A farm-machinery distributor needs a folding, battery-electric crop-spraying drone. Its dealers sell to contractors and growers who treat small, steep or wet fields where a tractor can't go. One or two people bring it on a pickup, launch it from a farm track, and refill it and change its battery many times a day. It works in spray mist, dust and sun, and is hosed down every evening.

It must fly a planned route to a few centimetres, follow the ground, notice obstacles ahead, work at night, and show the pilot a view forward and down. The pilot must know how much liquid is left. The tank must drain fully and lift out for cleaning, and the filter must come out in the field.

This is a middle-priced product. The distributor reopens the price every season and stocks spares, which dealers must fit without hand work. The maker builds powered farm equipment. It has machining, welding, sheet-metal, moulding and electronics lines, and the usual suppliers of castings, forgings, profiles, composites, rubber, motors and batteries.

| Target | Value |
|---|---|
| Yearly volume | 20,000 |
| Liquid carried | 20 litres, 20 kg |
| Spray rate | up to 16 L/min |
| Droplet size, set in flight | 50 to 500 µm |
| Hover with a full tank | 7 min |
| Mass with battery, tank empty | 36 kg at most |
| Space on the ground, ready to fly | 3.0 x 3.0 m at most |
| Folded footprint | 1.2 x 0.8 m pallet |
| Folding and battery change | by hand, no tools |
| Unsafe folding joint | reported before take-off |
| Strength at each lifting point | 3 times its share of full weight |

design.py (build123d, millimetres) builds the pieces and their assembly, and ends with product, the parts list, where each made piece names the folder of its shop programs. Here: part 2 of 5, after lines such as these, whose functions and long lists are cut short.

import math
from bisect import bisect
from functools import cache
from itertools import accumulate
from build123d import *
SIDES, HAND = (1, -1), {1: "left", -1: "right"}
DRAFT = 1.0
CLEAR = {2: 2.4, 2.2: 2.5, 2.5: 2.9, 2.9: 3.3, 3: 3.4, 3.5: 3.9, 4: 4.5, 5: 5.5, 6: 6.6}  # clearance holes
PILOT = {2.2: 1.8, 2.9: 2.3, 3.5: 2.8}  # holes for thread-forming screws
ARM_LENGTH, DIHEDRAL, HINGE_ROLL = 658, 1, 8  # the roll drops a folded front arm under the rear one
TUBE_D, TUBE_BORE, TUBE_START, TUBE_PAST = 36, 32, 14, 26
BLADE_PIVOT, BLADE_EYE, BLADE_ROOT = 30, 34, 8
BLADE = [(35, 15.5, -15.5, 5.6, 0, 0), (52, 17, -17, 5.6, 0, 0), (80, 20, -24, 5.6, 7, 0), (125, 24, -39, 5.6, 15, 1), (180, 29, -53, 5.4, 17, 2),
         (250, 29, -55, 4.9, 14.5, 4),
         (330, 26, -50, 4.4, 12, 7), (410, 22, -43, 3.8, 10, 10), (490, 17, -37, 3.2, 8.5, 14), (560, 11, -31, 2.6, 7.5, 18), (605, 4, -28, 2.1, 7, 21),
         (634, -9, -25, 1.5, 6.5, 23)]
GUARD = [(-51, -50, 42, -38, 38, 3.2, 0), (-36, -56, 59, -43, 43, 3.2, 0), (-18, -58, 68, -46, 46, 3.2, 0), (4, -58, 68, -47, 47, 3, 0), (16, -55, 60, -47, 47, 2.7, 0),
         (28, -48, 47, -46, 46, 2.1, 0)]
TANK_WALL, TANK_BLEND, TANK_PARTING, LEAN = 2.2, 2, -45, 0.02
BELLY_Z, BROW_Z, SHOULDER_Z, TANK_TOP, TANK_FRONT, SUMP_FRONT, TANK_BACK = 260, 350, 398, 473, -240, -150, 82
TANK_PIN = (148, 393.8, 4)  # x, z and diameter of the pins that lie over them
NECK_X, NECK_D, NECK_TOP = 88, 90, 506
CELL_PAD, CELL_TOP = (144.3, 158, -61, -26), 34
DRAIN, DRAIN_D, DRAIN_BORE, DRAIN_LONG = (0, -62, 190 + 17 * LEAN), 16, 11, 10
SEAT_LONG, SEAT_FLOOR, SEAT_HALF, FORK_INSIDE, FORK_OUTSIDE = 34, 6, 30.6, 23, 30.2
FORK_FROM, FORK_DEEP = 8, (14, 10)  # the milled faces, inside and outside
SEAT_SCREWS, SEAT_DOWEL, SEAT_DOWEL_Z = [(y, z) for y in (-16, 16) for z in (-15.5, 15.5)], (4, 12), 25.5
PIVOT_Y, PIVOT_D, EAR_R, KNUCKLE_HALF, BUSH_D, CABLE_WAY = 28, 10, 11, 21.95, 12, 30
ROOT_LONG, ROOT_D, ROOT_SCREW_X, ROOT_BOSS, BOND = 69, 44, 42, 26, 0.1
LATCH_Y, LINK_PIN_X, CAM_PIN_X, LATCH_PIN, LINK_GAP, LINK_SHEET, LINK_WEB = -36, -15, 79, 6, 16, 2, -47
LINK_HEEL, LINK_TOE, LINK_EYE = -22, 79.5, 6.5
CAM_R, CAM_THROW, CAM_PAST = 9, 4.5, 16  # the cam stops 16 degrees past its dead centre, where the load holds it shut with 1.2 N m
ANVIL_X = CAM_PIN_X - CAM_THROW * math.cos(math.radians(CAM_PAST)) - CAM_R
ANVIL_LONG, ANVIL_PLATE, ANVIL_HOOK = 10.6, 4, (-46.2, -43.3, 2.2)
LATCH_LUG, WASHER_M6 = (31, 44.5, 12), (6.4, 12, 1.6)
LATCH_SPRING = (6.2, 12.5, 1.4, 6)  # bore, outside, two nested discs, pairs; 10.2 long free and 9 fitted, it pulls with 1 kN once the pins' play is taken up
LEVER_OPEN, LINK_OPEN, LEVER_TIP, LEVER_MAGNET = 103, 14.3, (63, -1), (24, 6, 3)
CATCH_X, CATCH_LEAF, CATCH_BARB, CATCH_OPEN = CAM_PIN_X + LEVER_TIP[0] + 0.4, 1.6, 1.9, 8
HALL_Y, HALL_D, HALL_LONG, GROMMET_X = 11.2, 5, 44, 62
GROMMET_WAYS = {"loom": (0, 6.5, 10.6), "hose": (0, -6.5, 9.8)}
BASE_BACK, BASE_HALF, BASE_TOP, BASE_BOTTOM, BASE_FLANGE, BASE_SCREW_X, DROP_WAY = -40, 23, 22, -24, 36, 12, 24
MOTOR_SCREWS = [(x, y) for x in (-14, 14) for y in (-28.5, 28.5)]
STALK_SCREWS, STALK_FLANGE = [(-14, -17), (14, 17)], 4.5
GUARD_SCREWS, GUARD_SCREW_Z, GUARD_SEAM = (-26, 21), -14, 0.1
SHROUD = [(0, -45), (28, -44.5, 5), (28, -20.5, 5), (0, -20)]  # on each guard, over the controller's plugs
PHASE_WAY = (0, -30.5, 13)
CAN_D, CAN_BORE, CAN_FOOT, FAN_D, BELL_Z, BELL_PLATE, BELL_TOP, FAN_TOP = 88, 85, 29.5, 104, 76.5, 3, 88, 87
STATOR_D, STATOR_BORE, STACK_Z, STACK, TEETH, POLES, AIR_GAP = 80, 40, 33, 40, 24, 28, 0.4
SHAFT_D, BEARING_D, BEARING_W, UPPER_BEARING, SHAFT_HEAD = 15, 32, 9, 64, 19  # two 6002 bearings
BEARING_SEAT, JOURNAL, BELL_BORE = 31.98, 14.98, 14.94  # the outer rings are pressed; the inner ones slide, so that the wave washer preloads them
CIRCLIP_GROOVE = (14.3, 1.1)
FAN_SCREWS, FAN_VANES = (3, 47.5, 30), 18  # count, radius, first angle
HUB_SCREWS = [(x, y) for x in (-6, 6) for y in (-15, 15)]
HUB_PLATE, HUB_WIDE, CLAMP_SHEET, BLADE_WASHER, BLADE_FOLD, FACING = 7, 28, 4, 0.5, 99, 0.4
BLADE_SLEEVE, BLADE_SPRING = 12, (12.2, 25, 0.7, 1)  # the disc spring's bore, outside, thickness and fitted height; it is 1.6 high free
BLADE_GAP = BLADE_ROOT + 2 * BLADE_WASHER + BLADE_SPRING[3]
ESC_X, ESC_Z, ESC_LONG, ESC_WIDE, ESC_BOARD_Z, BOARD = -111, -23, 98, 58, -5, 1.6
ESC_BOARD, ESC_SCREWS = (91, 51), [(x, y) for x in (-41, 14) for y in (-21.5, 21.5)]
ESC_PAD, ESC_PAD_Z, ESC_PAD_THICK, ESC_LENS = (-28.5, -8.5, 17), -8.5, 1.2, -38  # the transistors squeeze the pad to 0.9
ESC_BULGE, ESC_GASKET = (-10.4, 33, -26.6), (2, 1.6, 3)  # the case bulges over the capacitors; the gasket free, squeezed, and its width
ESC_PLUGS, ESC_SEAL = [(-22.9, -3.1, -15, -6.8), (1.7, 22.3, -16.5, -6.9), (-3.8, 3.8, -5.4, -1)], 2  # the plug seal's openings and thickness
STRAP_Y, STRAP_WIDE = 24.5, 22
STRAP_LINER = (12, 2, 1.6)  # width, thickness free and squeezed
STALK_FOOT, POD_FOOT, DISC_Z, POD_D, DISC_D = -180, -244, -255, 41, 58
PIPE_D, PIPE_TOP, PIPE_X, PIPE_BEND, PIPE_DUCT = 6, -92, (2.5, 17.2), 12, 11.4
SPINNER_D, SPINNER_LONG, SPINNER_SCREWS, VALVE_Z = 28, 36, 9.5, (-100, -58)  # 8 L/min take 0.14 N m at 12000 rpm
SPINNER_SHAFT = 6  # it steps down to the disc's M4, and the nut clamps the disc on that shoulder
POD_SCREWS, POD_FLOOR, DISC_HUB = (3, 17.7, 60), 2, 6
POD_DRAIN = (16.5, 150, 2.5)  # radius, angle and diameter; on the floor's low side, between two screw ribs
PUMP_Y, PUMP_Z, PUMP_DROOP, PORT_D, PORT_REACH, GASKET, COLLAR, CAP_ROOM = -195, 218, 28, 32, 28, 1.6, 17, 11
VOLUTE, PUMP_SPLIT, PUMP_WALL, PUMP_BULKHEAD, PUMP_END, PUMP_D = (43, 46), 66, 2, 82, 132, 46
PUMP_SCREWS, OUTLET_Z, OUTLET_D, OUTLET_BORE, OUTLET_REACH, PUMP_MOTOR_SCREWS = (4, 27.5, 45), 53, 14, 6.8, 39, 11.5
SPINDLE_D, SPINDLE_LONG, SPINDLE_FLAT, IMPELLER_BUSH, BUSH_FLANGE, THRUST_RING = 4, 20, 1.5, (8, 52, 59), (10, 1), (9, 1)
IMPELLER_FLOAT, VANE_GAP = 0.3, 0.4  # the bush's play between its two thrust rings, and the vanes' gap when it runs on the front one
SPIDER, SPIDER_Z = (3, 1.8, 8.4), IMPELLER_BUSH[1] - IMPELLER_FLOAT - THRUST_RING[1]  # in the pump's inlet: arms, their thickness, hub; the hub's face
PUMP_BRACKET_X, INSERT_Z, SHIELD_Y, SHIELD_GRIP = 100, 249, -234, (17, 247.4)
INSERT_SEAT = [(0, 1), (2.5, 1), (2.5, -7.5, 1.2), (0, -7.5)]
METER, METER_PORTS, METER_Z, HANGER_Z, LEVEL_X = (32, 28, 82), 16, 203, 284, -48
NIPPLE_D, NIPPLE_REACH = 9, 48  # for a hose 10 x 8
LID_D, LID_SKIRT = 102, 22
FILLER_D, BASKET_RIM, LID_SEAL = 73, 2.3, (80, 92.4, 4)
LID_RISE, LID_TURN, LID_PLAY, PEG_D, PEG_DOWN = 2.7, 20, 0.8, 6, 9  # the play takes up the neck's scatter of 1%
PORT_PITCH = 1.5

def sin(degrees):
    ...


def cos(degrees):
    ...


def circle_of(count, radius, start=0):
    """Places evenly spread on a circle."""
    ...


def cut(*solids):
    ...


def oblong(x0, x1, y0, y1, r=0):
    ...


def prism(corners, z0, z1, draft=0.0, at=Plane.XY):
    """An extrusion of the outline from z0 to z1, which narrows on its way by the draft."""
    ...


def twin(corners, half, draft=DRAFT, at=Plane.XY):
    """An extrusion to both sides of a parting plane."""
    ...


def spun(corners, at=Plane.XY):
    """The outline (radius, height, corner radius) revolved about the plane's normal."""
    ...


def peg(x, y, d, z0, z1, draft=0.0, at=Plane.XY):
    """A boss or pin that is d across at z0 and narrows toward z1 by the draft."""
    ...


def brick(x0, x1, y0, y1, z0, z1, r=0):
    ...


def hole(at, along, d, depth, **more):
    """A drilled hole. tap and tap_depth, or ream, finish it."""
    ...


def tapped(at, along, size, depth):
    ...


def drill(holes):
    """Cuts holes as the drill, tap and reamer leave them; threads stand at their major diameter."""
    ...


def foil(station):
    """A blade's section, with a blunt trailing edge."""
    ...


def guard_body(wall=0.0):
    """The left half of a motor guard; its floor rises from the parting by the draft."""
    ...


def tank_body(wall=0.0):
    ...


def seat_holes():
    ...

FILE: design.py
def seat_pockets():
    """The room for cables and nuts, the gap of the fork, and the core of the latch lug."""
    floor = SEAT_FLOOR - SEAT_LONG
    return [prism(oblong(-22, 34.5, -21.4, 21.4, 2), floor, EAR_R + 1, -1.6, Plane.YZ), prism(oblong(20, 50, -21.9, 21.9, 2), -15, EAR_R + 1, -1.6, Plane.YZ),
            prism(oblong(LINK_WEB + 5.5, -28.5, -4.2, 4.2, 2), 0, floor, 1.9, Plane.YZ)]


def make_hinge_seat(cast=False):
    floor = SEAT_FLOOR - SEAT_LONG
    with BuildPart() as seat:
        section = oblong(-28, PIVOT_Y + EAR_R + 0.5, -SEAT_HALF, SEAT_HALF, 2)
        add([prism(section, 0, -SEAT_LONG, DRAFT, Plane.YZ), prism(section, 0, EAR_R + 1, 1.5, Plane.YZ) & peg(0, PIVOT_Y, 2 * EAR_R, -40, 40)])
        add(prism(oblong(LINK_WEB + 1.7, -25, -LINK_GAP / 2 + 0.05, LINK_GAP / 2 - 0.05, 2), 0, -SEAT_LONG, 0.85, Plane.YZ))  # latch lug
        cut(*seat_pockets())
        cut(spun([(0, -35), (CABLE_WAY / 2, -35), (CABLE_WAY / 2 + 0.5, floor, 1.5), (20, floor), (20, floor + 1), (0, floor + 1)], Plane.YZ))
        cut(*(peg(y, z, CLEAR[6], -SEAT_LONG, floor + 0.5, -4, Plane.YZ) for y, z in SEAT_SCREWS))
        if not cast:
            cut(prism(oblong(FORK_FROM, 60, -FORK_INSIDE, FORK_INSIDE, 6), -FORK_DEEP[0], 20, at=Plane.YZ))
            cut(*(prism(oblong(FORK_FROM, 60, *sorted((side * FORK_OUTSIDE, side * 50)), 6), -FORK_DEEP[1], 20, at=Plane.YZ) for side in SIDES))
            drill(seat_holes())
    return seat.part


def root_holes():
    return [hole((0, PIVOT_Y, KNUCKLE_HALF), (0, 0, -1), 11.8, 2 * KNUCKLE_HALF + 2, ream=BUSH_D, countersink=BUSH_D + 1.6),
            hole((0, PIVOT_Y, -KNUCKLE_HALF), (0, 0, 1), 11.8, 2, countersink=BUSH_D + 1.6),
            hole((LATCH_LUG[0], LATCH_Y, 0), (1, 0, 0), 5.8, LATCH_LUG[1] - LATCH_LUG[0] + 1, ream=LATCH_PIN + 0.05),
            *(tapped((ROOT_SCREW_X, 0, side * ROOT_BOSS), (0, 0, -side), 5, 10) for side in SIDES)]


def make_arm_root(cast=False):
    seat_r, (heel, face, boss) = TUBE_D / 2 + BOND, LATCH_LUG
    with BuildPart() as root:
        add(spun([(0, 1), (ROOT_D / 2 + 0.5, 1), (ROOT_D / 2 - 0.5, ROOT_LONG, 1), (0, ROOT_LONG)], Plane.YZ))
        add(twin(oblong(-2, 7, -27.5, PIVOT_Y - EAR_R - 1.5, 1.5), FORK_OUTSIDE, 0.9))  # stop flange
        add(twin([(-2, 5), (7.5, 5), (7.5, PIVOT_Y - 3), (-2, PIVOT_Y - 3)], KNUCKLE_HALF - 0.6))
        add(twin([(6, 30, 1), (30, 13, 1), (38, 13, 1), (7, 35.5, 1)], 17, 1.2))  # gusset to the knuckle
        add([lug & brick(heel, face, -60, 0, -20, 20) for lug in twin(oblong(heel - 2, face + 2, LATCH_Y, -18), 3.2, 2)])  # latch lug
        add(peg(LATCH_Y, 0, boss, heel, face, at=Plane.YZ))
        add(twin([(2, -20), (heel + 3, -20, 1), (heel + 3, LATCH_Y + 4.5, 1)], 2.5, 3))
        cut(brick(-9, 0, -40, 40, -40, 40), brick(ROOT_LONG, 99, -60, 40, -40, 40))
        add([peg(0, PIVOT_Y, 2 * EAR_R, 0, side * KNUCKLE_HALF, 1.1) for side in SIDES])
        add([peg(ROOT_SCREW_X, 0, 12, side * 15, side * ROOT_BOSS, 3) for side in SIDES])
        mouth = [(seat_r - 1.6, TUBE_START + 0.4), (seat_r - 0.3, ROOT_LONG)] if cast else [(seat_r, TUBE_START), (seat_r, ROOT_LONG - 0.6), (seat_r + 0.6, ROOT_LONG)]
        cut(spun([(0, -1), (16.2, -1), (15, 3, 6), (15.5, TUBE_START), (15.52, TUBE_START + 0.4), (0, TUBE_START + 0.4)], Plane.YZ),
            spun([(0, mouth[0][1]), *mouth, (0, ROOT_LONG)], Plane.YZ))
        cut(peg(LATCH_Y, 0, LATCH_PIN - 0.7, face, heel, 2.6, Plane.YZ))
        cut(*(peg(0, PIVOT_Y, BUSH_D - 1, side * KNUCKLE_HALF, 0, 2.1) for side in SIDES))
        if not cast:
            drill(root_holes())
    return root.part


def link_cheek():
    """A cheek of the latch link, from where its bend ends."""
    root, edge, tip = LINK_WEB + LINK_SHEET, LATCH_Y + LINK_EYE, CAM_PIN_X + 7
    return [(LINK_HEEL, root), (LINK_TOE, root), (LINK_TOE + 1, root + 0.5), (tip, root + 0.5, 5), (tip, edge, 6), (LINK_HEEL, edge, 6)]


def make_latch_link():
    half = LINK_GAP / 2
    with BuildPart() as link:
        back, root = LINK_WEB - LINK_SHEET, LINK_WEB + LINK_SHEET
        add(prism([(root + 1, -half - LINK_SHEET), (root + 1, -half), (LINK_WEB, -half, LINK_SHEET), (LINK_WEB, half, LINK_SHEET), (root + 1, half),
                   (root + 1, half + LINK_SHEET),
                   (back, half + LINK_SHEET, 2 * LINK_SHEET), (back, -half - LINK_SHEET, 2 * LINK_SHEET)], LINK_HEEL, LINK_TOE, at=Plane.YZ))
        add([prism(link_cheek(), side * half, side * (half + LINK_SHEET)) for side in SIDES])
        cut(*(peg(x, LATCH_Y, LATCH_PIN + 0.1, -20, 20) for x in (LINK_PIN_X, CAM_PIN_X)))
    return link.part


def lever_holes():
    return [hole((0, 0, LINK_GAP / 2), (0, 0, -1), LATCH_PIN + 0.2, LINK_GAP + 2), magnet_pocket()]


def magnet_pocket():
    (x, d, high), rest = LEVER_MAGNET, -LATCH_Y - TUBE_D / 2
    return hole((x, rest, 0), (0, -1, 0), d + 0.1, high + 0.3)


def make_latch_lever(cast=False):
    """Past its dead centre the cam presses the lever on the tube, where its magnet lies over the arm's Hall switch and its tip under the catch."""
    half, rest, (x, y) = LINK_GAP / 2 - 0.2, -LATCH_Y - TUBE_D / 2, LEVER_TIP
    with BuildPart() as lever:
        with Locations((-CAM_THROW * cos(CAM_PAST), -CAM_THROW * sin(CAM_PAST))):
            add(spun([(0, -half), (CAM_R, -half, 1), (CAM_R, half, 1), (0, half)]))
        add(prism([(0, -3.5), (22, 10, 14), (36, 11, 14), (x - 7, y, 6), (x, y, 0.6), (x, y + 3, 1.5), (x - 6, y + 3, 4), (34, rest, 4), (17, rest, 4), (-1, 5.5)], -5.5, 5.5))
        if not cast:
            drill(lever_holes())
    return lever.part


def anvil_holes():
    return [tapped((ANVIL_X - ANVIL_LONG, LATCH_Y, 0), (1, 0, 0), 5, ANVIL_LONG + 2)]


def make_latch_anvil(cast=False):
    """The cam presses it back on the disc springs. Its hook is higher than their travel, so that the shut cam can't slide off; its heel rides on the root"""
    (outer, inner, high), half = ANVIL_HOOK, LINK_GAP / 2 - 0.6
    with BuildPart() as anvil:
        add(prism(oblong(outer, -18, -half, half, 1), ANVIL_X - ANVIL_PLATE, ANVIL_X + high, at=Plane.YZ))
        add(peg(LATCH_Y, 0, LATCH_SPRING[1] + 0.5, ANVIL_X - ANVIL_LONG, ANVIL_X - 1, at=Plane.YZ))
        cut(brick(ANVIL_X, 99, inner, 0, -20, 20, 0.8), peg(0, 0, ROOT_D + 0.2, 0, 99, at=Plane.YZ))
        if not cast:
            drill(anvil_holes())
    return anvil.part


def latch_spring_ends():
    return LATCH_LUG[1] + WASHER_M6[2], ANVIL_X - ANVIL_LONG


def make_latch_spring():
    """Pairs of nested discs, stacked alternately, as fitted."""
    (bore, d, thick, pairs), (start, end) = LATCH_SPRING, latch_spring_ends()
    step = (end - start) / pairs
    with BuildPart() as stack:
        add(spun(oblong(bore / 2, d / 2, 0, end - start)))
        for k in range(1, pairs):
            mouth, apex = (d / 2 + 0.1, bore / 2 + 0.5) if k % 2 else (bore / 2 - 0.1, d / 2 - 0.5)
            cut(spun([(mouth, k * step - step + thick), (mouth, k * step + step - thick), (apex, k * step)]))
    return stack.part


def make_latch_catch():
    """A collar on the tube. The square barb of its leaf snaps over the shut lever, and a thumb pushes the leaf back"""
    x, y, r = CATCH_X, LATCH_Y + LEVER_TIP[1] - 0.3, TUBE_D / 2 + BOND
    with BuildPart() as catch:
        add(spun([(r + 0.1, x + CATCH_LEAF), (r + 2, x + CATCH_LEAF), (r + 1.8, x - 9), (r, x - 9)], Plane.YZ))
        add(prism(oblong(y - 10, -r - 0.5, -6, 6, 2), x + CATCH_LEAF, x, at=Plane.YZ))
        add(prism([(x + 0.5, y), (x - CATCH_BARB, y), (x - CATCH_BARB, y - 0.6), (x + 0.5, y - 5)], -4.5, 4.5))
    return catch.part


def arm_tube(side):
    with BuildPart() as tube:
        with BuildSketch(Plane.YZ.offset(TUBE_START)):
            Circle(TUBE_D / 2)
            Circle(TUBE_BORE / 2, mode=Mode.SUBTRACT)
        extrude(amount=ARM_LENGTH + TUBE_PAST - TUBE_START)
        cut(peg(ROOT_SCREW_X, 0, 5.1, -30, 30, at=Plane(Rot(-side * HINGE_ROLL, 0, 0))), peg(ARM_LENGTH + BASE_SCREW_X, 0, 5.1, -30, 30, at=Plane.XZ))
        cut(peg(ARM_LENGTH, 0, DROP_WAY, 0, -30))
    return tube.part


def make_left_tube():
    return arm_tube(1)


def make_right_tube():
    return arm_tube(-1)


def make_tube_grommet():
    """Grips the cables and carries the Hall switch. It is slit: it closes round the threaded loom and is pushed in with it, before the root is bonded"""
    with BuildPart() as grommet:
        add(spun([(0, 0), (TUBE_BORE / 2 + 0.15, 0, 0.6), (TUBE_BORE / 2 + 0.15, 10, 0.6), (14.6, 10), (14.4, 5), (0, 5)]))
        cut(*(peg(x, y, d, -1, 6) for x, y, d in GROMMET_WAYS.values()), brick(-0.3, 0.3, GROMMET_WAYS["loom"][1], 20, -1, 11))
        cut(*(peg(side * HALL_Y, 0, HALL_D - 0.4, -1, 6) for side in SIDES))
    return grommet.part


# ---------------------------------------------------------------- lift motor and propeller

def base_section():
    """The motor base's extrusion: outline and corner voids round the tube's bore."""
    half = [(BASE_HALF, BASE_BOTTOM, 2), (BASE_HALF, BASE_TOP - 4, 1), (BASE_FLANGE, BASE_TOP - 4, 0.5), (BASE_FLANGE, BASE_TOP, 0.5)]
    voids = [[(side * 19.5, up * 9, 0.8), (side * 19.5, up * 18.5, 0.8), (side * 10.5, up * 18.5, 0.8)] for side in SIDES for up in SIDES]
    return [*half, *((-y, z, r) for y, z, r in half[::-1])], voids


def base_trim():
    """What the mill leaves of the flange on one side, from the back to the tip."""
    return [(BASE_BACK - 12, BASE_HALF + 1), (-29, BASE_HALF + 1, 6), (-17, BASE_FLANGE + 1), (17, BASE_FLANGE + 1), (TUBE_PAST + 2, BASE_HALF + 3)]


def base_holes():
    holes = [hole((x, y, BASE_TOP), (0, 0, -1), CLEAR[5], 5) for x, y in MOTOR_SCREWS]
    holes += [hole((*PHASE_WAY[:2], BASE_TOP), (0, 0, -1), PHASE_WAY[2], 5), hole((0, 0, BASE_TOP), (0, 0, -1), DROP_WAY, BASE_TOP - BASE_BOTTOM + 1)]
    holes += [tapped((BASE_SCREW_X, side * BASE_HALF, 0), (0, -side, 0), 5, 7) for side in SIDES]
    holes += [tapped((x, side * BASE_HALF, GUARD_SCREW_Z), (0, -side, 0), 3, 4.6) for side in SIDES for x in GUARD_SCREWS]
    return holes + [tapped((x, y, BASE_BOTTOM), (0, 0, 1), 4, 7) for x, y in STALK_SCREWS]


def make_motor_base():
    outside, voids = base_section()
    with BuildPart() as base:
        add(prism(outside, BASE_BACK, TUBE_PAST, at=Plane.YZ))
        cut(peg(0, 0, TUBE_D + 4 * BOND, -60, 60, at=Plane.YZ), *(prism(void, -60, 60, at=Plane.YZ) for void in voids))
        for side in SIDES:
            cut(prism([(c[0], side * c[1], *c[2:]) for c in (*base_trim(), (TUBE_PAST + 2, 50), (BASE_BACK - 12, 50))], 12, 30))
        drill(base_holes())
    return base.part


def carrier_holes():
    return [tapped((x, y, BASE_TOP), (0, 0, 1), 5, 10) for x, y in MOTOR_SCREWS]


def make_stator_carrier(cast=False):
    foot, lip = BASE_TOP - 0.5 * cast, UPPER_BEARING + BEARING_W
    seat = [(21.2, STACK_Z + 0.5), (20.4, lip + 2)] if cast else [(STATOR_BORE / 2 - 0.02, STACK_Z), (STATOR_BORE / 2 - 0.02, lip + 1.4),
            (STATOR_BORE / 2 - 0.62, lip + 2)]
    bore = [(12.8, lip - 0.5), (14.4, lip - 0.5), (15.6, foot)] if cast else [(12.85, lip), (BEARING_SEAT / 2, lip), (BEARING_SEAT / 2, foot + 0.5),
            (BEARING_SEAT / 2 + 0.5, foot)]
    with BuildPart() as carrier:
        add(spun([(42 + 0.03 * cast, foot), (41.8, BASE_TOP + 3.5, 1), (22, BASE_TOP + 3.5, 1.5), (21.7, seat[0][1]), *seat, (13.05, lip + 2), *bore]))
        add([peg(x, y, 10.5, BASE_TOP + 2, BASE_TOP + 8, 3) for x, y in MOTOR_SCREWS])
        cut(*(peg(x, y, PHASE_WAY[2], BASE_TOP - 1, BASE_TOP + 5, -5) for x, y in [*circle_of(2, -PHASE_WAY[1], 90), *circle_of(2, 32, 18), *circle_of(2, 32, -18)]))
        if not cast:
            drill(carrier_holes())
    return carrier.part


def make_bearing_spacer():
    with BuildPart() as spacer:
        with BuildSketch():
            Circle(BEARING_D / 2 - 0.1)
            Circle(BEARING_D / 2 - 2, mode=Mode.SUBTRACT)
        extrude(amount=UPPER_BEARING - BASE_TOP - BEARING_W)
    return spacer.part


def shaft_profile():
    """From the lower end to the head, without the circlip's groove."""
    r, end = JOURNAL / 2, BASE_TOP - 3.3
    return [(r - 0.5, end), (r, end + 0.5), (r, BELL_TOP), (SHAFT_HEAD / 2, BELL_TOP), (SHAFT_HEAD / 2, BELL_TOP + 3)]


def make_motor_shaft():
    with BuildPart() as shaft:
        add(spun([(0, shaft_profile()[0][1]), *shaft_profile(), (0, shaft_profile()[-1][1])]))
        cut(spun(oblong(CIRCLIP_GROOVE[0] / 2, 9, BASE_TOP - CIRCLIP_GROOVE[1], BASE_TOP)))  # groove for a DIN 471 circlip 15 x 1
    return shaft.part


def bell_holes():
    return [*(tapped((x, y, BELL_TOP), (0, 0, -1), 4, 13) for x, y in HUB_SCREWS),
            *(tapped((x, y, BELL_Z + BELL_PLATE), (0, 0, -1), 3, 4) for x, y in circle_of(*FAN_SCREWS))]


def make_rotor_bell(cast=False):
    """With shaft, magnet ring and fan it is balanced to G6.3; the putty that does this, inside the spigot, is left off"""
    top, nose, spigot, seat = BELL_Z + BELL_PLATE, UPPER_BEARING + BEARING_W + 0.9, CAN_BORE / 2 - 0.03, BELL_TOP + FACING * cast
    rim = [(spigot + 0.3, BELL_Z - 2.6), (spigot + 0.5, BELL_Z)] if cast else [(spigot - 0.4, BELL_Z - 2.6), (spigot, BELL_Z - 2.2), (spigot, BELL_Z)]
    bore = [(6.5, seat), (7.15, nose)] if cast else [(BELL_BORE / 2, BELL_TOP), (BELL_BORE / 2, nose)]
    with BuildPart() as bell:
        add(spun([*bore, (11, nose), (11.2, BELL_Z, 1), (39.8, BELL_Z, 0.8), (40.1, BELL_Z - 2.6), *rim, (FAN_D / 2, BELL_Z), (FAN_D / 2 - 0.08, top), (13.5, top, 1),
                  (13.1, seat)]))
        add([peg(x, y, 9, top - 1, seat, 2) for x, y in HUB_SCREWS])
        cut(*(peg(x, y, 15, BELL_Z - 0.5, top + 1, -5) for x, y in circle_of(8, 30.5)))  # cooling air; two of them clear the blade pins
        if not cast:
            drill(bell_holes())
    return bell.part


def make_motor_fan():
    foot = BELL_Z + BELL_PLATE
    with BuildPart() as fan:
        add(spun([(21.5, FAN_TOP - 2), (FAN_D / 2, FAN_TOP - 2), (FAN_D / 2 - 0.1, FAN_TOP, 1), (21.6, FAN_TOP)]))
        with PolarLocations(0, FAN_VANES):
            add(prism(oblong(30, FAN_D / 2 - 0.5, -0.7, 0.7), FAN_TOP - 1.5, foot, DRAFT))
        add([peg(x, y, 7, FAN_TOP - 1.5, foot, DRAFT) for x, y in circle_of(*FAN_SCREWS)])
        cut(*(peg(x, y, d, floor, FAN_TOP) for x, y in circle_of(*FAN_SCREWS) for d, floor in ((CLEAR[3], foot), (6, FAN_TOP - 0.5))))
        cut(*(peg(side * BLADE_PIVOT, 0, 13.4, foot, FAN_TOP, DRAFT) for side in SIDES))  # room for the blade nuts
    return fan.part


def make_stator_core():
    with BuildPart() as core:
        with BuildSketch(Plane.XY.offset(STACK_Z)):
            Circle(STATOR_D / 2)
            Circle(STATOR_D / 2 - 1.5, mode=Mode.SUBTRACT)
            with PolarLocations(STATOR_D / 2, TEETH, 180 / TEETH):
                Rectangle(5, 2, mode=Mode.SUBTRACT)
            Circle(27)
            with PolarLocations(32.5, TEETH):
                Rectangle(13, 3.6)
            Circle(STATOR_BORE / 2, mode=Mode.SUBTRACT)
        extrude(amount=STACK)
    return core.part


def make_stator_winding():
    with BuildPart() as winding:
        coil = prism(oblong(-3.55, 3.55, STACK_Z - 2.4, STACK_Z + STACK + 2.4, 2), 28, 38, at=Plane.YZ) - brick(20, 45, -1.8, 1.8, STACK_Z, STACK_Z + STACK)
        with PolarLocations(0, TEETH):
            add(coil)
        add(spun(oblong(29, 32, STACK_Z - 2.6, STACK_Z - 1)))
    return winding.part


def make_magnet_ring():
    with BuildPart() as ring:
        with BuildSketch(Plane.XY.offset(STACK_Z)):
            Circle(CAN_BORE / 2 + 0.5)
            Circle(STATOR_D / 2 + AIR_GAP, mode=Mode.SUBTRACT)
            with PolarLocations(CAN_BORE / 2, POLES):
                Rectangle(8, 1.5, mode=Mode.SUBTRACT)
        extrude(amount=STACK)
        add(spun(oblong(CAN_BORE / 2, CAN_D / 2, CAN_FOOT, BELL_Z)))
    return ring.part


def clamp_outline():
    reach = BLADE_PIVOT + HUB_WIDE / 2
    return [(reach, -12, 11), (reach, 12, 11), (11, 22, 6), (-11, 22, 6), (-reach, 12, 11), (-reach, -12, 11), (-11, -22, 6), (11, -22, 6)]


def hub_holes():
    high = HUB_PLATE + BLADE_GAP
    return [hole((0, 0, high), (0, 0, -1), SHAFT_HEAD + 0.2, high + 1), *(hole((x, y, high), (0, 0, -1), CLEAR[4], high + 1) for x, y in HUB_SCREWS),
            *(hole((side * BLADE_PIVOT, 0, HUB_PLATE), (0, 0, -1), 7.8, HUB_PLATE + 2, ream=8.03) for side in SIDES)]


def make_blade_hub(cast=False):
    foot, high = -FACING * cast, HUB_PLATE + BLADE_GAP
    with BuildPart() as hub:
        add([prism(clamp_outline(), foot, HUB_PLATE, 2), peg(0, 0, 25, 1, high, 1.5), *(peg(x, y, 9.6, 1, high, 1.5) for x, y in HUB_SCREWS)])
        cut(*(peg(x, y, 4, z, high / 2, 3.3) for x, y in HUB_SCREWS for z in (foot, high)))
        cut(peg(0, 0, SHAFT_HEAD - 0.6, high, foot, 2.4))
        if not cast:
            drill(hub_holes())
    return hub.part


def clamp_holes():
    return [(0, 0, 12), *((x, y, CLEAR[4]) for x, y in HUB_SCREWS), *((side * BLADE_PIVOT, 0, 8.1) for side in SIDES)]


def make_blade_clamp():
    """Each blade pin clamps this plate, a steel sleeve and the hub metal to metal. The blade turns on the sleeve, and a disc spring sets its friction."""
    with BuildPart() as clamp:
        add(prism(clamp_outline(), 0, CLAMP_SHEET))
        cut(*(peg(x, y, d, 0, CLAMP_SHEET) for x, y, d in clamp_holes()))
    return clamp.part


def blade_skin():
    return Solid.make_loft([foil(station) for station in BLADE])


@cache
def make_ccw_blade():
    with BuildPart() as blade:
        add(blade_skin())
        add(spun([(0, -BLADE_ROOT / 2), (BLADE_EYE / 2 - 0.07, -BLADE_ROOT / 2), (BLADE_EYE / 2, 0.1), (BLADE_EYE / 2 - 0.07, BLADE_ROOT / 2), (0, BLADE_ROOT / 2)],
                 Plane.XY.rotated((0, 0, 180))))
        cut(peg(0, 0, BLADE_SLEEVE + 0.2, -BLADE_ROOT, BLADE_ROOT))
        cut(*(peg(x, y, 5.5, side * BLADE_ROOT / 2, side * 1.3, 3) for side in SIDES for x, y in circle_of(10, 12)))
    return blade.part


def make_cw_blade():
    return mirror(make_ccw_blade(), Plane.XZ)


# ---------------------------------------------------------------- motor guard and speed controller

def guard_wells():
    """Outside and inside of the screw wells."""
    at = Plane.XZ
    return ([peg(x, GUARD_SCREW_Z, 10, GUARD_SEAM - BASE_HALF, -60, -DRAFT, at) for x in GUARD_SCREWS],
            [tool for x in GUARD_SCREWS for tool in (peg(x, GUARD_SCREW_Z, 7, GUARD_SEAM - BASE_HALF - 2, -60, -DRAFT, at),
                                                     peg(x, GUARD_SCREW_Z, CLEAR[3], GUARD_SEAM - BASE_HALF, -BASE_HALF - 3, at=at))])

def guard_windows():
    """Notches in the rim for the tube, the controller's leads and the stalk or aerial."""
    return [peg(0, 0, TUBE_D + 1, -70, -46, at=Plane.YZ), prism([(-26, -42.5, 3), (0, -43), (26, -42.5, 3), (26, -22.5, 3), (0, -22), (-26, -22.5, 3)], -70, -44,
            at=Plane.YZ), peg(0, 0, 33, -60, -44)]


@cache
def make_left_guard():
    (wells, bores), top, reach = guard_wells(), GUARD[-1][0] - 0.2, ESC_X + ESC_LONG / 2 + 0.3
    with BuildPart() as guard:
        add(guard_body())
        add(prism(oblong(reach, -43, -60, 0), 0, -30, DRAFT, Plane.XZ) & prism(SHROUD, -70, -44, at=Plane.YZ))
        cut(guard_body(2).cut(*wells))
        cut(*bores, *guard_windows(), prism([(-60, top + 1), (60, top - 1), (60, 60), (-60, 60)], -99, 99, at=Plane.YZ))
    return guard.part


def make_right_guard():
    return mirror(make_left_guard(), Plane.XZ)


def esc_outline(inset=0.0):
    return oblong(inset - ESC_LONG / 2, ESC_LONG / 2 - inset, inset - ESC_WIDE / 2, ESC_WIDE / 2 - inset, 6 - inset)


def esc_window(top=1.0, grip=0.0):
    return [(-24 - grip, top), (-23.4 - grip, -18.2 - grip, 1), (23.4 + grip, -18.2 - grip, 1), (24 + grip, top)]


def esc_holes():
    return [tapped((x, y, ESC_BOARD_Z - BOARD), (0, 0, -1), 3, 9) for x, y in ESC_SCREWS]


def esc_bulge(inset=0.0):
    x0, x1, _ = ESC_BULGE
    return oblong(x0 + inset, x1 - inset, inset + 2.6 - ESC_WIDE / 2, ESC_WIDE / 2 - 2.6 - inset, 5 - inset)


def make_controller_case(cast=False):
    (x0, x1, half), crown = ESC_PAD, ESC_BULGE[2]
    with BuildPart() as case:
        add(prism(esc_outline(), 0, -21, 2))
        fillet(case.edges().group_by(Axis.Z)[0], 1.5)
        add(prism(esc_bulge(), -20, crown, 3))
        fillet(case.edges().group_by(Axis.Z)[0], 1.5)
        cut(prism(oblong(x0 + 2, x1 - 3, 2 - half, half - 2, 1), -11, -22, -3))
        for y in (-21, -10.5, 0, 10.5, 21):  # cooling fins
            add(prism(oblong(x0 + 1, 44, y - 1.2, y + 1.2, 1), -20, -30, 2))
            if abs(y) < half:
                add(prism(oblong(x0 + 0.8, x1 - 0.8, y - 1.7, y + 1.7), -10, -21, 2))
        room = prism(esc_outline(2.2), 0, -19, 2.2).fuse(prism(esc_bulge(2), -18, crown + 2, 3.5))
        cut(room - prism(oblong(x0, x1, -half, half, 2), ESC_PAD_Z, crown, -2.4))  # a pedestal rises to the transistors
        add([prism(oblong(x - 3, x + 3, *sorted((y * 0.86, y * 1.27)), 2.5), ESC_BOARD_Z - BOARD, -19.4, -2.7) for x, y in ESC_SCREWS])
        add([prism(oblong(x - 3.7, x + 3.7, *sorted((y * 0.825, y * 1.18)), 3), -19.2, crown + 1.6, -3) for x, y in ESC_SCREWS if x > x1])
        cut(prism(esc_window(), ESC_LONG / 2 - 4, ESC_LONG / 2 + 1, at=Plane.YZ))  # plugs
        cut(prism(oblong(ESC_LENS - 5, ESC_LENS + 5, -13, 13, 2), -18, -22, -5))
        if not cast:
            drill(esc_holes())
    return case.part


def make_controller_gasket():
    with BuildPart() as gasket:
        add(prism(esc_outline(), 0, ESC_GASKET[0]))
        cut(prism(esc_outline(ESC_GASKET[2]), 0, ESC_GASKET[0]))
    return gasket.part


def plug_seal_outlines():
    return [esc_window(0, 0.2), *(oblong(*opening) for opening in ESC_PLUGS)]


def make_plug_seal():
    """Closes the case's window round the two power sockets and the signal plug; the gasket lies on its upper edge"""
    outside, *openings = plug_seal_outlines()
    with BuildPart() as seal:
        add(prism(outside, 0, ESC_SEAL))
        cut(*(prism(opening, 0, ESC_SEAL) for opening in openings))
    return seal.part


def make_controller_lens():
    with BuildPart() as lens:
        add(prism(oblong(-7.5, 9, -17, 17, 4), 0, -5, 10))
        cut(prism(oblong(-5.5, 7, -15, 15, 2), 0, -3, 10))
    return lens.part


def make_controller_tray():
    """The controller's lid, with a saddle for the tube."""
    axis, rim = -ESC_Z, ESC_GASKET[1]
    with BuildPart() as tray:
        add(prism(esc_outline(), rim, rim + 2, 2))
        add([prism(oblong(x - 0.9, x + 0.9, -half, half), rim + 1, high, 0.6) for x, half, high in ((-30, 12, 9), (0, STRAP_Y - 2, axis - 4), (30, 12, 9))])
        add([peg(0, side * STRAP_Y, 8.4, rim + 0.2, axis, DRAFT) for side in SIDES])
        add([peg(x, y, 6.6, rim + 0.2, ESC_BOARD_Z, DRAFT) for x, y in ESC_SCREWS])
        cut(peg(0, axis, TUBE_D, -60, 60, at=Plane.YZ), *(peg(x, y, CLEAR[3], rim + 2, ESC_BOARD_Z) for x, y in ESC_SCREWS))
        cut(*(peg(0, side * STRAP_Y, PILOT[3.5], axis, axis - 12, 0.55) for side in SIDES), *(peg(0, side * STRAP_Y, 4.4, 0, 9, DRAFT) for side in SIDES))
    return tray.part


def strap_arch():
    r, lift = TUBE_D / 2, STRAP_LINER[2]
    return peg(0, lift, TUBE_D, -60, 60, at=Plane.YZ).fuse(brick(-60, 60, -r, r, -r, lift))


def make_strap_liner():
    (wide, thick, gap), r = STRAP_LINER, TUBE_D / 2
    with BuildPart() as liner:
        add(spun(oblong(r - thick, r, -wide / 2, wide / 2), Plane.YZ.shift_origin((0, 0, gap))))
        add(brick(-wide, wide, -wide / 2, wide / 2, 0, TUBE_D), mode=Mode.INTERSECT)
    return liner.part


def make_controller_strap():
    """It is screwed down hard on the tray's posts; a rubber liner in its crown grips the tube."""
    with BuildPart() as strap:
        with BuildSketch(Plane.YZ):
            with Locations((0, STRAP_LINER[2])):
                Circle(TUBE_D / 2 + 2)
            Rectangle(2 * STRAP_Y + 12, 6)
        extrude(amount=STRAP_WIDE, both=True)
        add(prism(oblong(-STRAP_WIDE / 2, STRAP_WIDE / 2, -STRAP_Y - 4.5, STRAP_Y + 4.5, 4), 0, 25, DRAFT), mode=Mode.INTERSECT)
        cut(strap_arch(), *(peg(0, side * STRAP_Y, CLEAR[3.5], 0, 4) for side in SIDES))
    return strap.part


def bare_board(corners, holes, d=3.2, thick=BOARD):
    with BuildPart() as board:
        add(prism(corners, 0, thick))
        cut(*(peg(x, y, d, 0, thick) for x, y in holes))
    return board.part


def centred(size, r=2):
    return oblong(-size[0] / 2, size[0] / 2, -size[1] / 2, size[1] / 2, r)


def make_controller_board():
    return bare_board(centred(ESC_BOARD), ESC_SCREWS)


def make_thermal_pad():
    x0, x1, half = ESC_PAD
    with BuildPart() as pad:
        add(prism(oblong(x0, x1, -half, half, 2), 0, ESC_PAD_THICK))
    return pad.part


# ---------------------------------------------------------------- atomizer

def make_stalk():
    top = BASE_BOTTOM
    with BuildPart() as stalk:
        add(prism([(-21, -22, 5), (-6, -22, 5), (19, -10, 12), (21, 22, 5), (6, 22, 5), (-19, 10, 12)], top, top - STALK_FLANGE, DRAFT))
        add(spun([(0, top), (16, top), (14.8, -104, 30), (11.4, -126, 30), (10.6, STALK_FOOT), (10, STALK_FOOT), (10, STALK_FOOT - 8), (0, STALK_FOOT - 8)]))
        cut(spun([(0, top), (13.6, top), (12.4, -103.7, 28), (9, -125.7, 32), (7.9, STALK_FOOT - 8), (0, STALK_FOOT - 8)]))
        cut(*(peg(x, y, CLEAR[4], top, top - STALK_FLANGE) for x, y in STALK_SCREWS))
    return stalk.part


def pipe_duct(wall=0.0):
    """The blister in which the feed pipe passes the motor"""
    r, top = PIPE_DUCT / 2 - wall, STALK_FOOT - 12 - wall
    return spun([(0, POD_FOOT), (r, POD_FOOT), (r - 1, top, r - 1.5), (0, top)], Plane.XY.shift_origin((PIPE_X[1], 0, 0)))


def pod_holes():
    return [tapped((x, y, POD_FOOT), (0, 0, 1), 2.5, 7) for x, y in circle_of(*POD_SCREWS)]


def make_atomizer_pod(cast=False):
    """It takes the motor's heat from the floor into the rotor's wash."""
    r = POD_D / 2 + 0.3
    with BuildPart() as pod:
        add([spun([(0, STALK_FOOT), (13, STALK_FOOT, 1), (r - 0.9, STALK_FOOT - 10, 8), (r, POD_FOOT), (0, POD_FOOT)]), pipe_duct()])
        add(prism(oblong(-r - 0.2, 1.5 - r, -4.5, 4.5), POD_FOOT, POD_FOOT + 2.5, 2))  # flat for trimming the gate
        room = spun([(0, POD_FOOT), (r - 1.7, POD_FOOT), (r - 2.9, STALK_FOOT - 10.6, 2), (r - 4.6, STALK_FOOT - 8, 1), (0, STALK_FOOT - 8)]).fuse(pipe_duct(1.6))
        ribs = [prism(oblong(POD_SCREWS[1] - 2.5, 25, -2.5, 2.5, 2.4), POD_FOOT, STALK_FOOT, -1.3, Plane(Rot(0, 0, POD_SCREWS[2] + 120 * k))) for k in range(POD_SCREWS[0])]
        cut(room.cut(*ribs), peg(0, 0, 20.1, STALK_FOOT - 8, STALK_FOOT, -1.7))
        if not cast:
            drill(pod_holes())
    return pod.part


def floor_holes():
    """For the shaft, the pipe and the screws; the last one drains the pod."""
    radius, angle, drain = POD_DRAIN
    sizes = [(0, 0, SPINNER_SHAFT + 0.5), (PIPE_X[1], 0, PIPE_D + 0.1), *((0, side * SPINNER_SCREWS, CLEAR[3]) for side in SIDES),
             *((x, y, CLEAR[2.5]) for x, y in circle_of(*POD_SCREWS)), (radius * cos(angle), radius * sin(angle), drain)]
    return [hole((x, y, 0), (0, 0, -1), d, 5.5) for x, y, d in sizes]


def make_pod_floor(cast=False):
    with BuildPart() as floor:
        add([peg(0, 0, POD_D + 0.6, 0, -POD_FLOOR, 4), peg(PIPE_X[1], 0, PIPE_DUCT, 0, -POD_FLOOR, 4), peg(PIPE_X[1], 0, PIPE_D + 3, -1, -4.5, 3)])
        cut(peg(PIPE_X[1], 0, PIPE_D - 0.6, -4.5, 0, 4.5))
        if not cast:
            drill(floor_holes())
    return floor.part


def make_shaft_seal():
    """A V-ring on the spinner's shaft; its lip wipes the pod's floor"""
    r = SPINNER_SHAFT / 2
    with BuildPart() as ring:
        add(spun([(r - 0.15, 0), (r + 1.4, 0), (r + 2, 1.6), (r + 0.8, 1.8), (r + 2.1, 2.8), (r + 1.8, 3.15), (r - 0.15, 2)]))
    return ring.part


def make_atomizer_disc():
    """Vanes fling the liquid through two rings of teeth."""
    with BuildPart() as disc:
        add(spun([(0, 0), (DISC_D / 2, 0), (DISC_D / 2 - 0.1, 2), (4.6, 2, 1), (4.4, DISC_HUB), (0, DISC_HUB)]))
        with PolarLocations(0, 12):
            add(prism(oblong(10, 21, -0.6, 0.6), 1.5, 4.2, DRAFT))
        for radius, start in ((23.5, 0), (27.6, 7.5)):
            with PolarLocations(radius, 24, start):
                add(prism(oblong(-0.9, 0.9, -1.1, 1.1), 1.5, 7, DRAFT))
        cut(peg(0, 0, 4.05, -1, 8) & brick(-3, 1.55, -3, 3, -1, 8))  # on the shaft's flat
    return disc.part


def pipe_corners():
    return [Vector(x, 0, z) for x, z in ((PIPE_X[0], PIPE_TOP), (PIPE_X[0], -187), (PIPE_X[1], -203), (PIPE_X[1], DISC_Z + 6))]


def make_feed_pipe():
    with BuildPart() as pipe:
        with BuildLine() as path:
            FilletPolyline(*pipe_corners(), radius=PIPE_BEND)
        with BuildSketch(Plane(path.line @ 0, z_dir=path.line % 0)):
            Circle(PIPE_D / 2)
            Circle(PIPE_D / 2 - 0.5, mode=Mode.SUBTRACT)
        sweep()
    return pipe.part


def make_spinner_motor():
    bore = SPINNER_SHAFT / 2 + 0.03
    with BuildPart() as motor:
        add(spun([(bore, 0), (SPINNER_D / 2, 0, 0.5), (SPINNER_D / 2, SPINNER_LONG, 1.5), (0, SPINNER_LONG), (0, SPINNER_LONG - 4), (5.2, SPINNER_LONG - 4), (5.2, 5),
                  (bore, 5)]))
        cut(*(peg(0, side * SPINNER_SCREWS, 3, 0, 5) for side in SIDES))
    return motor.part


def make_spinner_rotor():
    seat, end = DISC_Z + DISC_HUB - POD_FOOT, DISC_Z - 5 - POD_FOOT
    with BuildPart() as rotor:
        add([peg(0, 0, 4, end, seat), peg(0, 0, SPINNER_SHAFT, seat, 6), peg(0, 0, 10, 5.05, SPINNER_LONG - 4.05)])
        cut(brick(1.5, 3, -3, 3, end, seat))
    return rotor.part


def make_solenoid_valve():
    low, high = VALVE_Z
    with BuildPart() as valve:
        add(spun([(PIPE_D / 2, low), (6.5, low, 1), (6.5, low + 7), (9.4, low + 7, 1), (9.4, high - 9, 1), (7.5, high - 9), (7.5, high, 1), (4, high), (2.5, high - 10),
                  (2.5, PIPE_TOP), (PIPE_D / 2, PIPE_TOP)]))
    return valve.part


def make_aerial():
    top = BASE_BOTTOM
    with BuildPart() as aerial:
        add(prism([(-21, -22, 5), (-6, -22, 5), (19, -10, 12), (21, 22, 5), (6, 22, 5), (-19, 10, 12)], top, top - STALK_FLANGE))
        add(spun([(0, top - 1), (15.8, top - 1), (15.8, -51, 2), (7, -54, 4), (5.5, -70, 9), (4, -141, 3), (0, -141)]))
        cut(*(peg(x, y, CLEAR[4], top, top - STALK_FLANGE) for x, y in STALK_SCREWS))
    return aerial.part


# ---------------------------------------------------------------- tank and pumps

def tank_inserts():
    """The threaded inserts in the tank's walls, each with Z out of the wall."""
    return [*(Plane((x, SUMP_FRONT, INSERT_Z), z_dir=(0, -1, 0)) for x in (PUMP_BRACKET_X, -PUMP_BRACKET_X, LEVEL_X)),
            *(Plane((side * 20, TANK_BACK, HANGER_Z), z_dir=(0, 1, 0)) for side in SIDES)]


def lid_pegs():
    return [peg(NECK_X, NECK_TOP - PEG_DOWN, PEG_D, side * (NECK_D / 2 - 1) - TANK_PARTING, side * (NECK_D / 2 + 3.2) - TANK_PARTING, DRAFT, Plane.XZ) for side in SIDES]


def make_outlet_stub():
    with BuildPart() as stub:
        mouth, face = PORT_REACH + GASKET, SUMP_FRONT - PUMP_Y
        add(spun([(11.5, mouth), (PORT_D / 2, mouth, 0.5), (PORT_D / 2, face - 2.5), (17.6, face - 2.5), (17.6, face), (11.5, face)]))
    return stub.part


def bayonet_slots():
    r, z, lead = PEG_D / 2, -LID_RISE - PEG_DOWN, (NECK_D / 2 + 1.4) * sin(LID_TURN)
    slot = [(r + 0.1, z + r + 0.6), (r + 0.1, z - r), (-r, z - r), (4 - lead, z - r - 1.2, 1), (4 - lead, -LID_SKIRT - 1), (-r - 1.9 - lead, -LID_SKIRT - 1),
            (-r - 0.9 - lead, z - 4), (-r - 0.8 - lead, z + r + 0.6)]
    return [prism(slot, 30, 80, at=Plane(Rot(0, 0, turn) * Plane.XZ.location)) for turn in (0, 180)]


def drain_plane():
    return Plane(DRAIN, x_dir=(1, 0, 0), z_dir=(0, -LEAN, -1))


def tank_holes():
    return [hole((0, SUMP_FRONT, PUMP_Z), (0, 1, 0), 23, 4), hole((NECK_X, TANK_PARTING, NECK_TOP), (0, 0, -1), FILLER_D, 4), hole(DRAIN, -drain_plane().z_dir, DRAIN_BORE, 4)]


def make_drain_stub():
    with BuildPart() as stub:
        add(spun([(DRAIN_BORE / 2, 0), (11, 0), (11, 2), (DRAIN_D / 2, 2), (DRAIN_D / 2, DRAIN_LONG, 0.4), (DRAIN_BORE / 2, DRAIN_LONG)]))
    return stub.part


def make_drain_cap():
    floor = DRAIN_LONG + GASKET
    with BuildPart() as cap:
        add(prism([(x, y, 1.5) for x, y in circle_of(8, 11.2)], 3, floor + 2))
        cut(peg(0, 0, DRAIN_D, 0, floor))
    return cap.part


def make_tank_pin():
    """A pin with a pull ring; the sprung ball at its tip stands behind the load cell's pad."""
    r, grip = TANK_PIN[2] / 2, CELL_PAD[3] - CELL_PAD[2]
    with BuildPart() as pin:
        add(spun([(0, -grip - 5), (r - 0.6, -grip - 5), (r, -grip - 4), (r, 0), (3, 0), (3, 12), (0, 12)]))
        add([peg(0, -grip - 1.3, 2.8, 0, r + 0.7, 10, Plane.YZ), peg(7, 8.5, 15, -0.6, 0.6, at=Plane.XZ) - peg(7, 8.5, 12.6, -1, 1, at=Plane.XZ)])
    return pin.part


def make_tank():
    pocket = [(0, 1), (5.6, 1), (5.6, -TANK_WALL), (4.6, -3.2), (4.5, -9.4, 3), (0, -9.6)]
    with BuildPart() as tank:
        add([tank_body(), *lid_pegs()])
        cut(*(spun(INSERT_SEAT, at) for at in tank_inserts()))
        cut(tank_body(TANK_WALL).cut(*(spun(pocket, at) for at in tank_inserts())))
        drill(tank_holes())
    return tank.part


def make_tank_lid():
    """Its origin lies on the face that presses the seal."""
    r = NECK_D / 2 + LID_PLAY
    with BuildPart() as lid:
        add(spun([(0, 0), (r, 0), (r + 0.22, -LID_SKIRT), (r + 3, -LID_SKIRT), (r + 2.6, 2.6, 3), (0, 2.6)]))
        with Locations([Rot(0, 0, 22.5 * k) for k in range(16) if k % 8 not in (3, 4)]):
            add(prism(oblong(r + 1, LID_D / 2, -1.5, 1.5, 1), -LID_SKIRT, 0, DRAFT))
        add(prism(oblong(-r - 22, -r - 1, -9, 9, 4), -LID_SKIRT, 3 - LID_SKIRT, DRAFT))  # tab for a tether
        cut(peg(-r - 15, 0, 6, -LID_SKIRT, 4 - LID_SKIRT), peg(0, 0, 8, 0, 3), *bayonet_slots())
    return lid.part


def make_vent_plug():
    with BuildPart() as plug:
        add(spun([(2, -3), (3.8, -3), (4.9, 0), (4.1, 0), (4.1, 2.6), (9, 2.6), (9, 5.5, 2), (2, 5.5)]))
    return plug.part


def flat_ring(bore, d, thick):
    with BuildPart() as ring:
        with BuildSketch():
            Circle(d / 2)
            Circle(bore / 2, mode=Mode.SUBTRACT)
        extrude(amount=thick)
    return ring.part


def make_lid_seal():
    """Soft closed-cell EPDM foam, tight in the lid's skirt and squeezed by a third on the neck, outside the basket's rim."""
    return flat_ring(*LID_SEAL)


def make_filler_basket():
    r = FILLER_D / 2 - 0.3
    with BuildPart() as basket:
        add(spun([(0, -40), (r - 4, -40, 4), (r, 0), (r + 3, 0), (r + 3, BASKET_RIM), (r - 1.35, BASKET_RIM), (r - 5.35, -38.5, 2.5), (0, -38.5)]))
        with PolarLocations(0, 24):
            cut(brick(12, 28, -0.75, 0.75, -41, -38))
    return basket.part


def port_end(tip, root):
    return [(PORT_D / 2 - 0.0105 * abs(tip - root), tip), (PORT_D / 2, root)]


def make_sump_tee():
    """Z runs from the tank to the filter cap, X to the pumps. All ports are M32 x 1.5, the cap's right-handed and the others left-handed."""
    with BuildPart() as tee:
        half = [(0, PORT_REACH), *port_end(PORT_REACH, 19), (16.3, 19)]
        add(spun([*half, (16.6, 0), *((r, -z) for r, z in half[::-1])]))
        add(peg(0, 0, PORT_D, -PORT_REACH, PORT_REACH, at=Plane.YZ))
        cut(*(peg(0, 0, 25.8, side * PORT_REACH, 0, DRAFT) for side in SIDES), *(peg(0, 0, 24, side * PORT_REACH, 0, DRAFT, Plane.YZ) for side in SIDES))
    return tee.part


def make_port_collar(moulded=False):
    """Left-handed on the tee and right-handed on the other spigot, it draws both onto their seal without turning either."""
    with BuildPart() as collar:
        add(peg(0, 0, PORT_D + 5.4, 0, COLLAR, DRAFT))
        with PolarLocations(0, 14):
            add(prism(oblong(PORT_D / 2 + 1, PORT_D / 2 + 4.1, -1.8, 1.8, 1), 0, COLLAR - 1, 1.6))
        cut(peg(0, 0, PORT_D - PORT_PITCH, 0, COLLAR, 0.6) if moulded else peg(0, 0, PORT_D, 0, COLLAR))
    return collar.part


def make_filter_cap(moulded=False):
    """Its origin lies on the face that presses the seal."""
    r, mouth = PORT_D / 2, -(COLLAR + GASKET) / 2
    bore = [(r - PORT_PITCH / 2 - 0.1, 0), (r - PORT_PITCH / 2, mouth)] if moulded else [(r, 0), (r, mouth)]
    with BuildPart() as cap:
        add(spun([(13, 0), *bore, (r + 2.7, mouth), (r + 2.5, 2.8, 1), (r + 0.1, 2.8), (r - 0.1, 13, 1), (0, 13), (0, CAP_ROOM), (12.8, CAP_ROOM)]))
        with PolarLocations(0, 14):
            add(prism(oblong(r + 1, r + 4.1, -1.8, 1.8, 1), mouth, 1.5, 1.6))
        add(prism(oblong(-14, 14, -1.4, 1.4, 1), 12, 18, DRAFT))
    return cap.part


def make_strainer():
    """It reaches from the tank's outlet into the filter cap, so that no liquid goes round its ends."""
    with BuildPart() as strainer:
        add(spun(oblong(11.2, 12.3, 0.1 - PORT_REACH - GASKET, PORT_REACH + GASKET + CAP_ROOM - 0.1)))
        with PolarLocations(0, 6):
            cut(brick(8, 14, -4.5, 4.5, -22, 22))  # the 50 mesh gauze in these windows is left off
    return strainer.part


def pump_flange(z0, z1, draft=DRAFT):
    """A pump's joint face, with four screw lugs."""
    lugs = [prism(oblong(21, PUMP_SCREWS[1] + 3.8, -3.8, 3.8, 3.5), z0, z1, draft, Plane(Rot(0, 0, PUMP_SCREWS[2] + 90 * k))) for k in range(PUMP_SCREWS[0])]
    return [peg(0, 0, PUMP_D + 3, z0, z1, draft), *lugs]


def make_pump_body():
    """A spider in its inlet backs the front thrust ring and steadies the spindle's tip"""
    mouth, (face, floor), (arms, thick, hub) = PORT_REACH + GASKET, VOLUTE, SPIDER
    with BuildPart() as pump:
        add(spun([(0, mouth), (PORT_D / 2 - 0.11, mouth), (PORT_D / 2, 40.2), (21.2, face + 1, 2), (21.6, PUMP_SPLIT), (0, PUMP_SPLIT)]))
        add(pump_flange(PUMP_SPLIT, PUMP_SPLIT - 3.5))
        add([peg(x, y, 6.6, PUMP_SPLIT - 1, PUMP_SPLIT - 9, DRAFT) for x, y in circle_of(*PUMP_SCREWS)])
        add([peg(0, OUTLET_Z, OUTLET_D, 0, -OUTLET_REACH, at=Plane.XZ), peg(0, OUTLET_Z, NIPPLE_D, -OUTLET_REACH, -NIPPLE_REACH, 0.6, Plane.XZ)])
        cut(spun([(0, mouth), (12.6, mouth), (12.3, face, 1), (7.5, face), (7.6, floor), (18.7, floor, 1), (19.1, PUMP_SPLIT), (0, PUMP_SPLIT)]))
        cut(spun(oblong(20.4, 22.5, PUMP_SPLIT - 1.15, PUMP_SPLIT)), peg(0, OUTLET_Z, OUTLET_BORE, -NIPPLE_REACH, -15, 0.6, Plane.XZ))  # groove for an O-ring 41 x 1.5
        cut(*(peg(x, y, PILOT[2.9], PUMP_SPLIT, PUMP_SPLIT - 9, 0.55) for x, y in circle_of(*PUMP_SCREWS)))
        add(peg(0, 0, hub, face, SPIDER_Z, DRAFT))
        with PolarLocations(0, arms):
            add(prism(oblong(3, 9, -thick / 2, thick / 2), face, floor, DRAFT))
        cut(peg(0, 0, SPINDLE_D + 0.2, SPIDER_Z, PUMP_SPLIT - SPINDLE_LONG - 0.5, 0.55))
    return pump.part


def nut_holes():
    return [hole((0, 0, -8), (0, 0, 1), OUTLET_D - PORT_PITCH, 11.5, tap=OUTLET_D, pitch=PORT_PITCH, tap_depth=9.25)]


def make_hose_nut(moulded=False):
    """Its cone squeezes the hose onto the pump's nipple."""
    with BuildPart() as nut:
        add(prism([(x, y, 1.5) for x, y in circle_of(6, 10.4)], -8, 8, DRAFT))
        cut(peg(0, 0, 12.3, -8, 3, DRAFT), peg(0, 0, 10.6, 3, 8, 2.3))
        if not moulded:
            drill(nut_holes())
    return nut.part


def spindle_shape(play=0.0):
    """The flats at its ends key the spindle in the pump's wall, and both thrust rings on it."""
    tip, (_, front, rear) = PUMP_SPLIT - SPINDLE_LONG, IMPELLER_BUSH
    return peg(0, 0, SPINDLE_D + 2 * play, tip, PUMP_SPLIT) - [brick(SPINDLE_FLAT + play, 5, -5, 5, *ends) for ends in ((tip, front), (rear, PUMP_SPLIT))]


def make_thrust_ring():
    with BuildPart() as ring:
        add(peg(0, 0, THRUST_RING[0], IMPELLER_BUSH[2], IMPELLER_BUSH[2] + THRUST_RING[1]))
        cut(spindle_shape(0.04))
    return ring.part


def make_impeller_bush():
    """At rest the coupling pulls its end on the rear thrust ring; at speed the liquid's pressure drives its flange on the front one."""
    (d, z0, z1), (flange, thick), bore = IMPELLER_BUSH, BUSH_FLANGE, SPINDLE_D / 2 + 0.025
    with BuildPart() as bush:
        add(spun([(bore, z0), (flange / 2, z0), (flange / 2, z0 + thick), (d / 2, z0 + thick), (d / 2, z1, 0.4), (bore, z1)]))
    return bush.part


def make_pump_wall():
    """Parts the wet side from the motor, and is moulded round the impeller's spindle."""
    with BuildPart() as wall:
        add(pump_flange(PUMP_SPLIT + PUMP_WALL, PUMP_SPLIT))
        add(peg(0, 0, 8.4, PUMP_SPLIT + 1, IMPELLER_BUSH[2] + THRUST_RING[1], DRAFT))
        cut(spindle_shape(), *(peg(x, y, CLEAR[2.9], PUMP_SPLIT, PUMP_SPLIT + PUMP_WALL) for x, y in circle_of(*PUMP_SCREWS)))
    return wall.part


def make_impeller_magnet():
    with BuildPart() as magnet:
        add(spun(oblong(7, 15, 60.5, 65.3)))
    return magnet.part


def make_impeller():
    seat, nose, back = IMPELLER_BUSH[0] / 2 - 0.04, IMPELLER_BUSH[1] + BUSH_FLANGE[1], IMPELLER_BUSH[2] - 0.5
    with BuildPart() as impeller:
        add(spun([(seat, nose), (5.7, nose), (5.9, 56.8, 1), (17.7, 56.8), (17.5, 65.3), (15, 65.3), (15, 60.5), (6.5, 60.5), (6, back), (seat, back)]))
        with PolarLocations(0, 6):
            add(prism([(7.6, 1.5, 0.5), (13, 0, 9), (16, -5, 0.5), (17.1, -4, 0.5), (14, 1.5, 10), (8, 3.1, 0.5)], 57.5, VOLUTE[1] + VANE_GAP + IMPELLER_FLOAT, DRAFT))
    return impeller.part


def housing_holes():
    sizes = [(0, 0, 14.1), *((side * PUMP_MOTOR_SCREWS, 0, CLEAR[3]) for side in SIDES)]
    return [*(hole((x, y, PUMP_BULKHEAD - 2.5), (0, 0, 1), d, 3.5) for x, y, d in sizes),
            *(hole((x, y, PUMP_SPLIT + PUMP_WALL), (0, 0, 1), CLEAR[2.9], 4.5) for x, y in circle_of(*PUMP_SCREWS))]
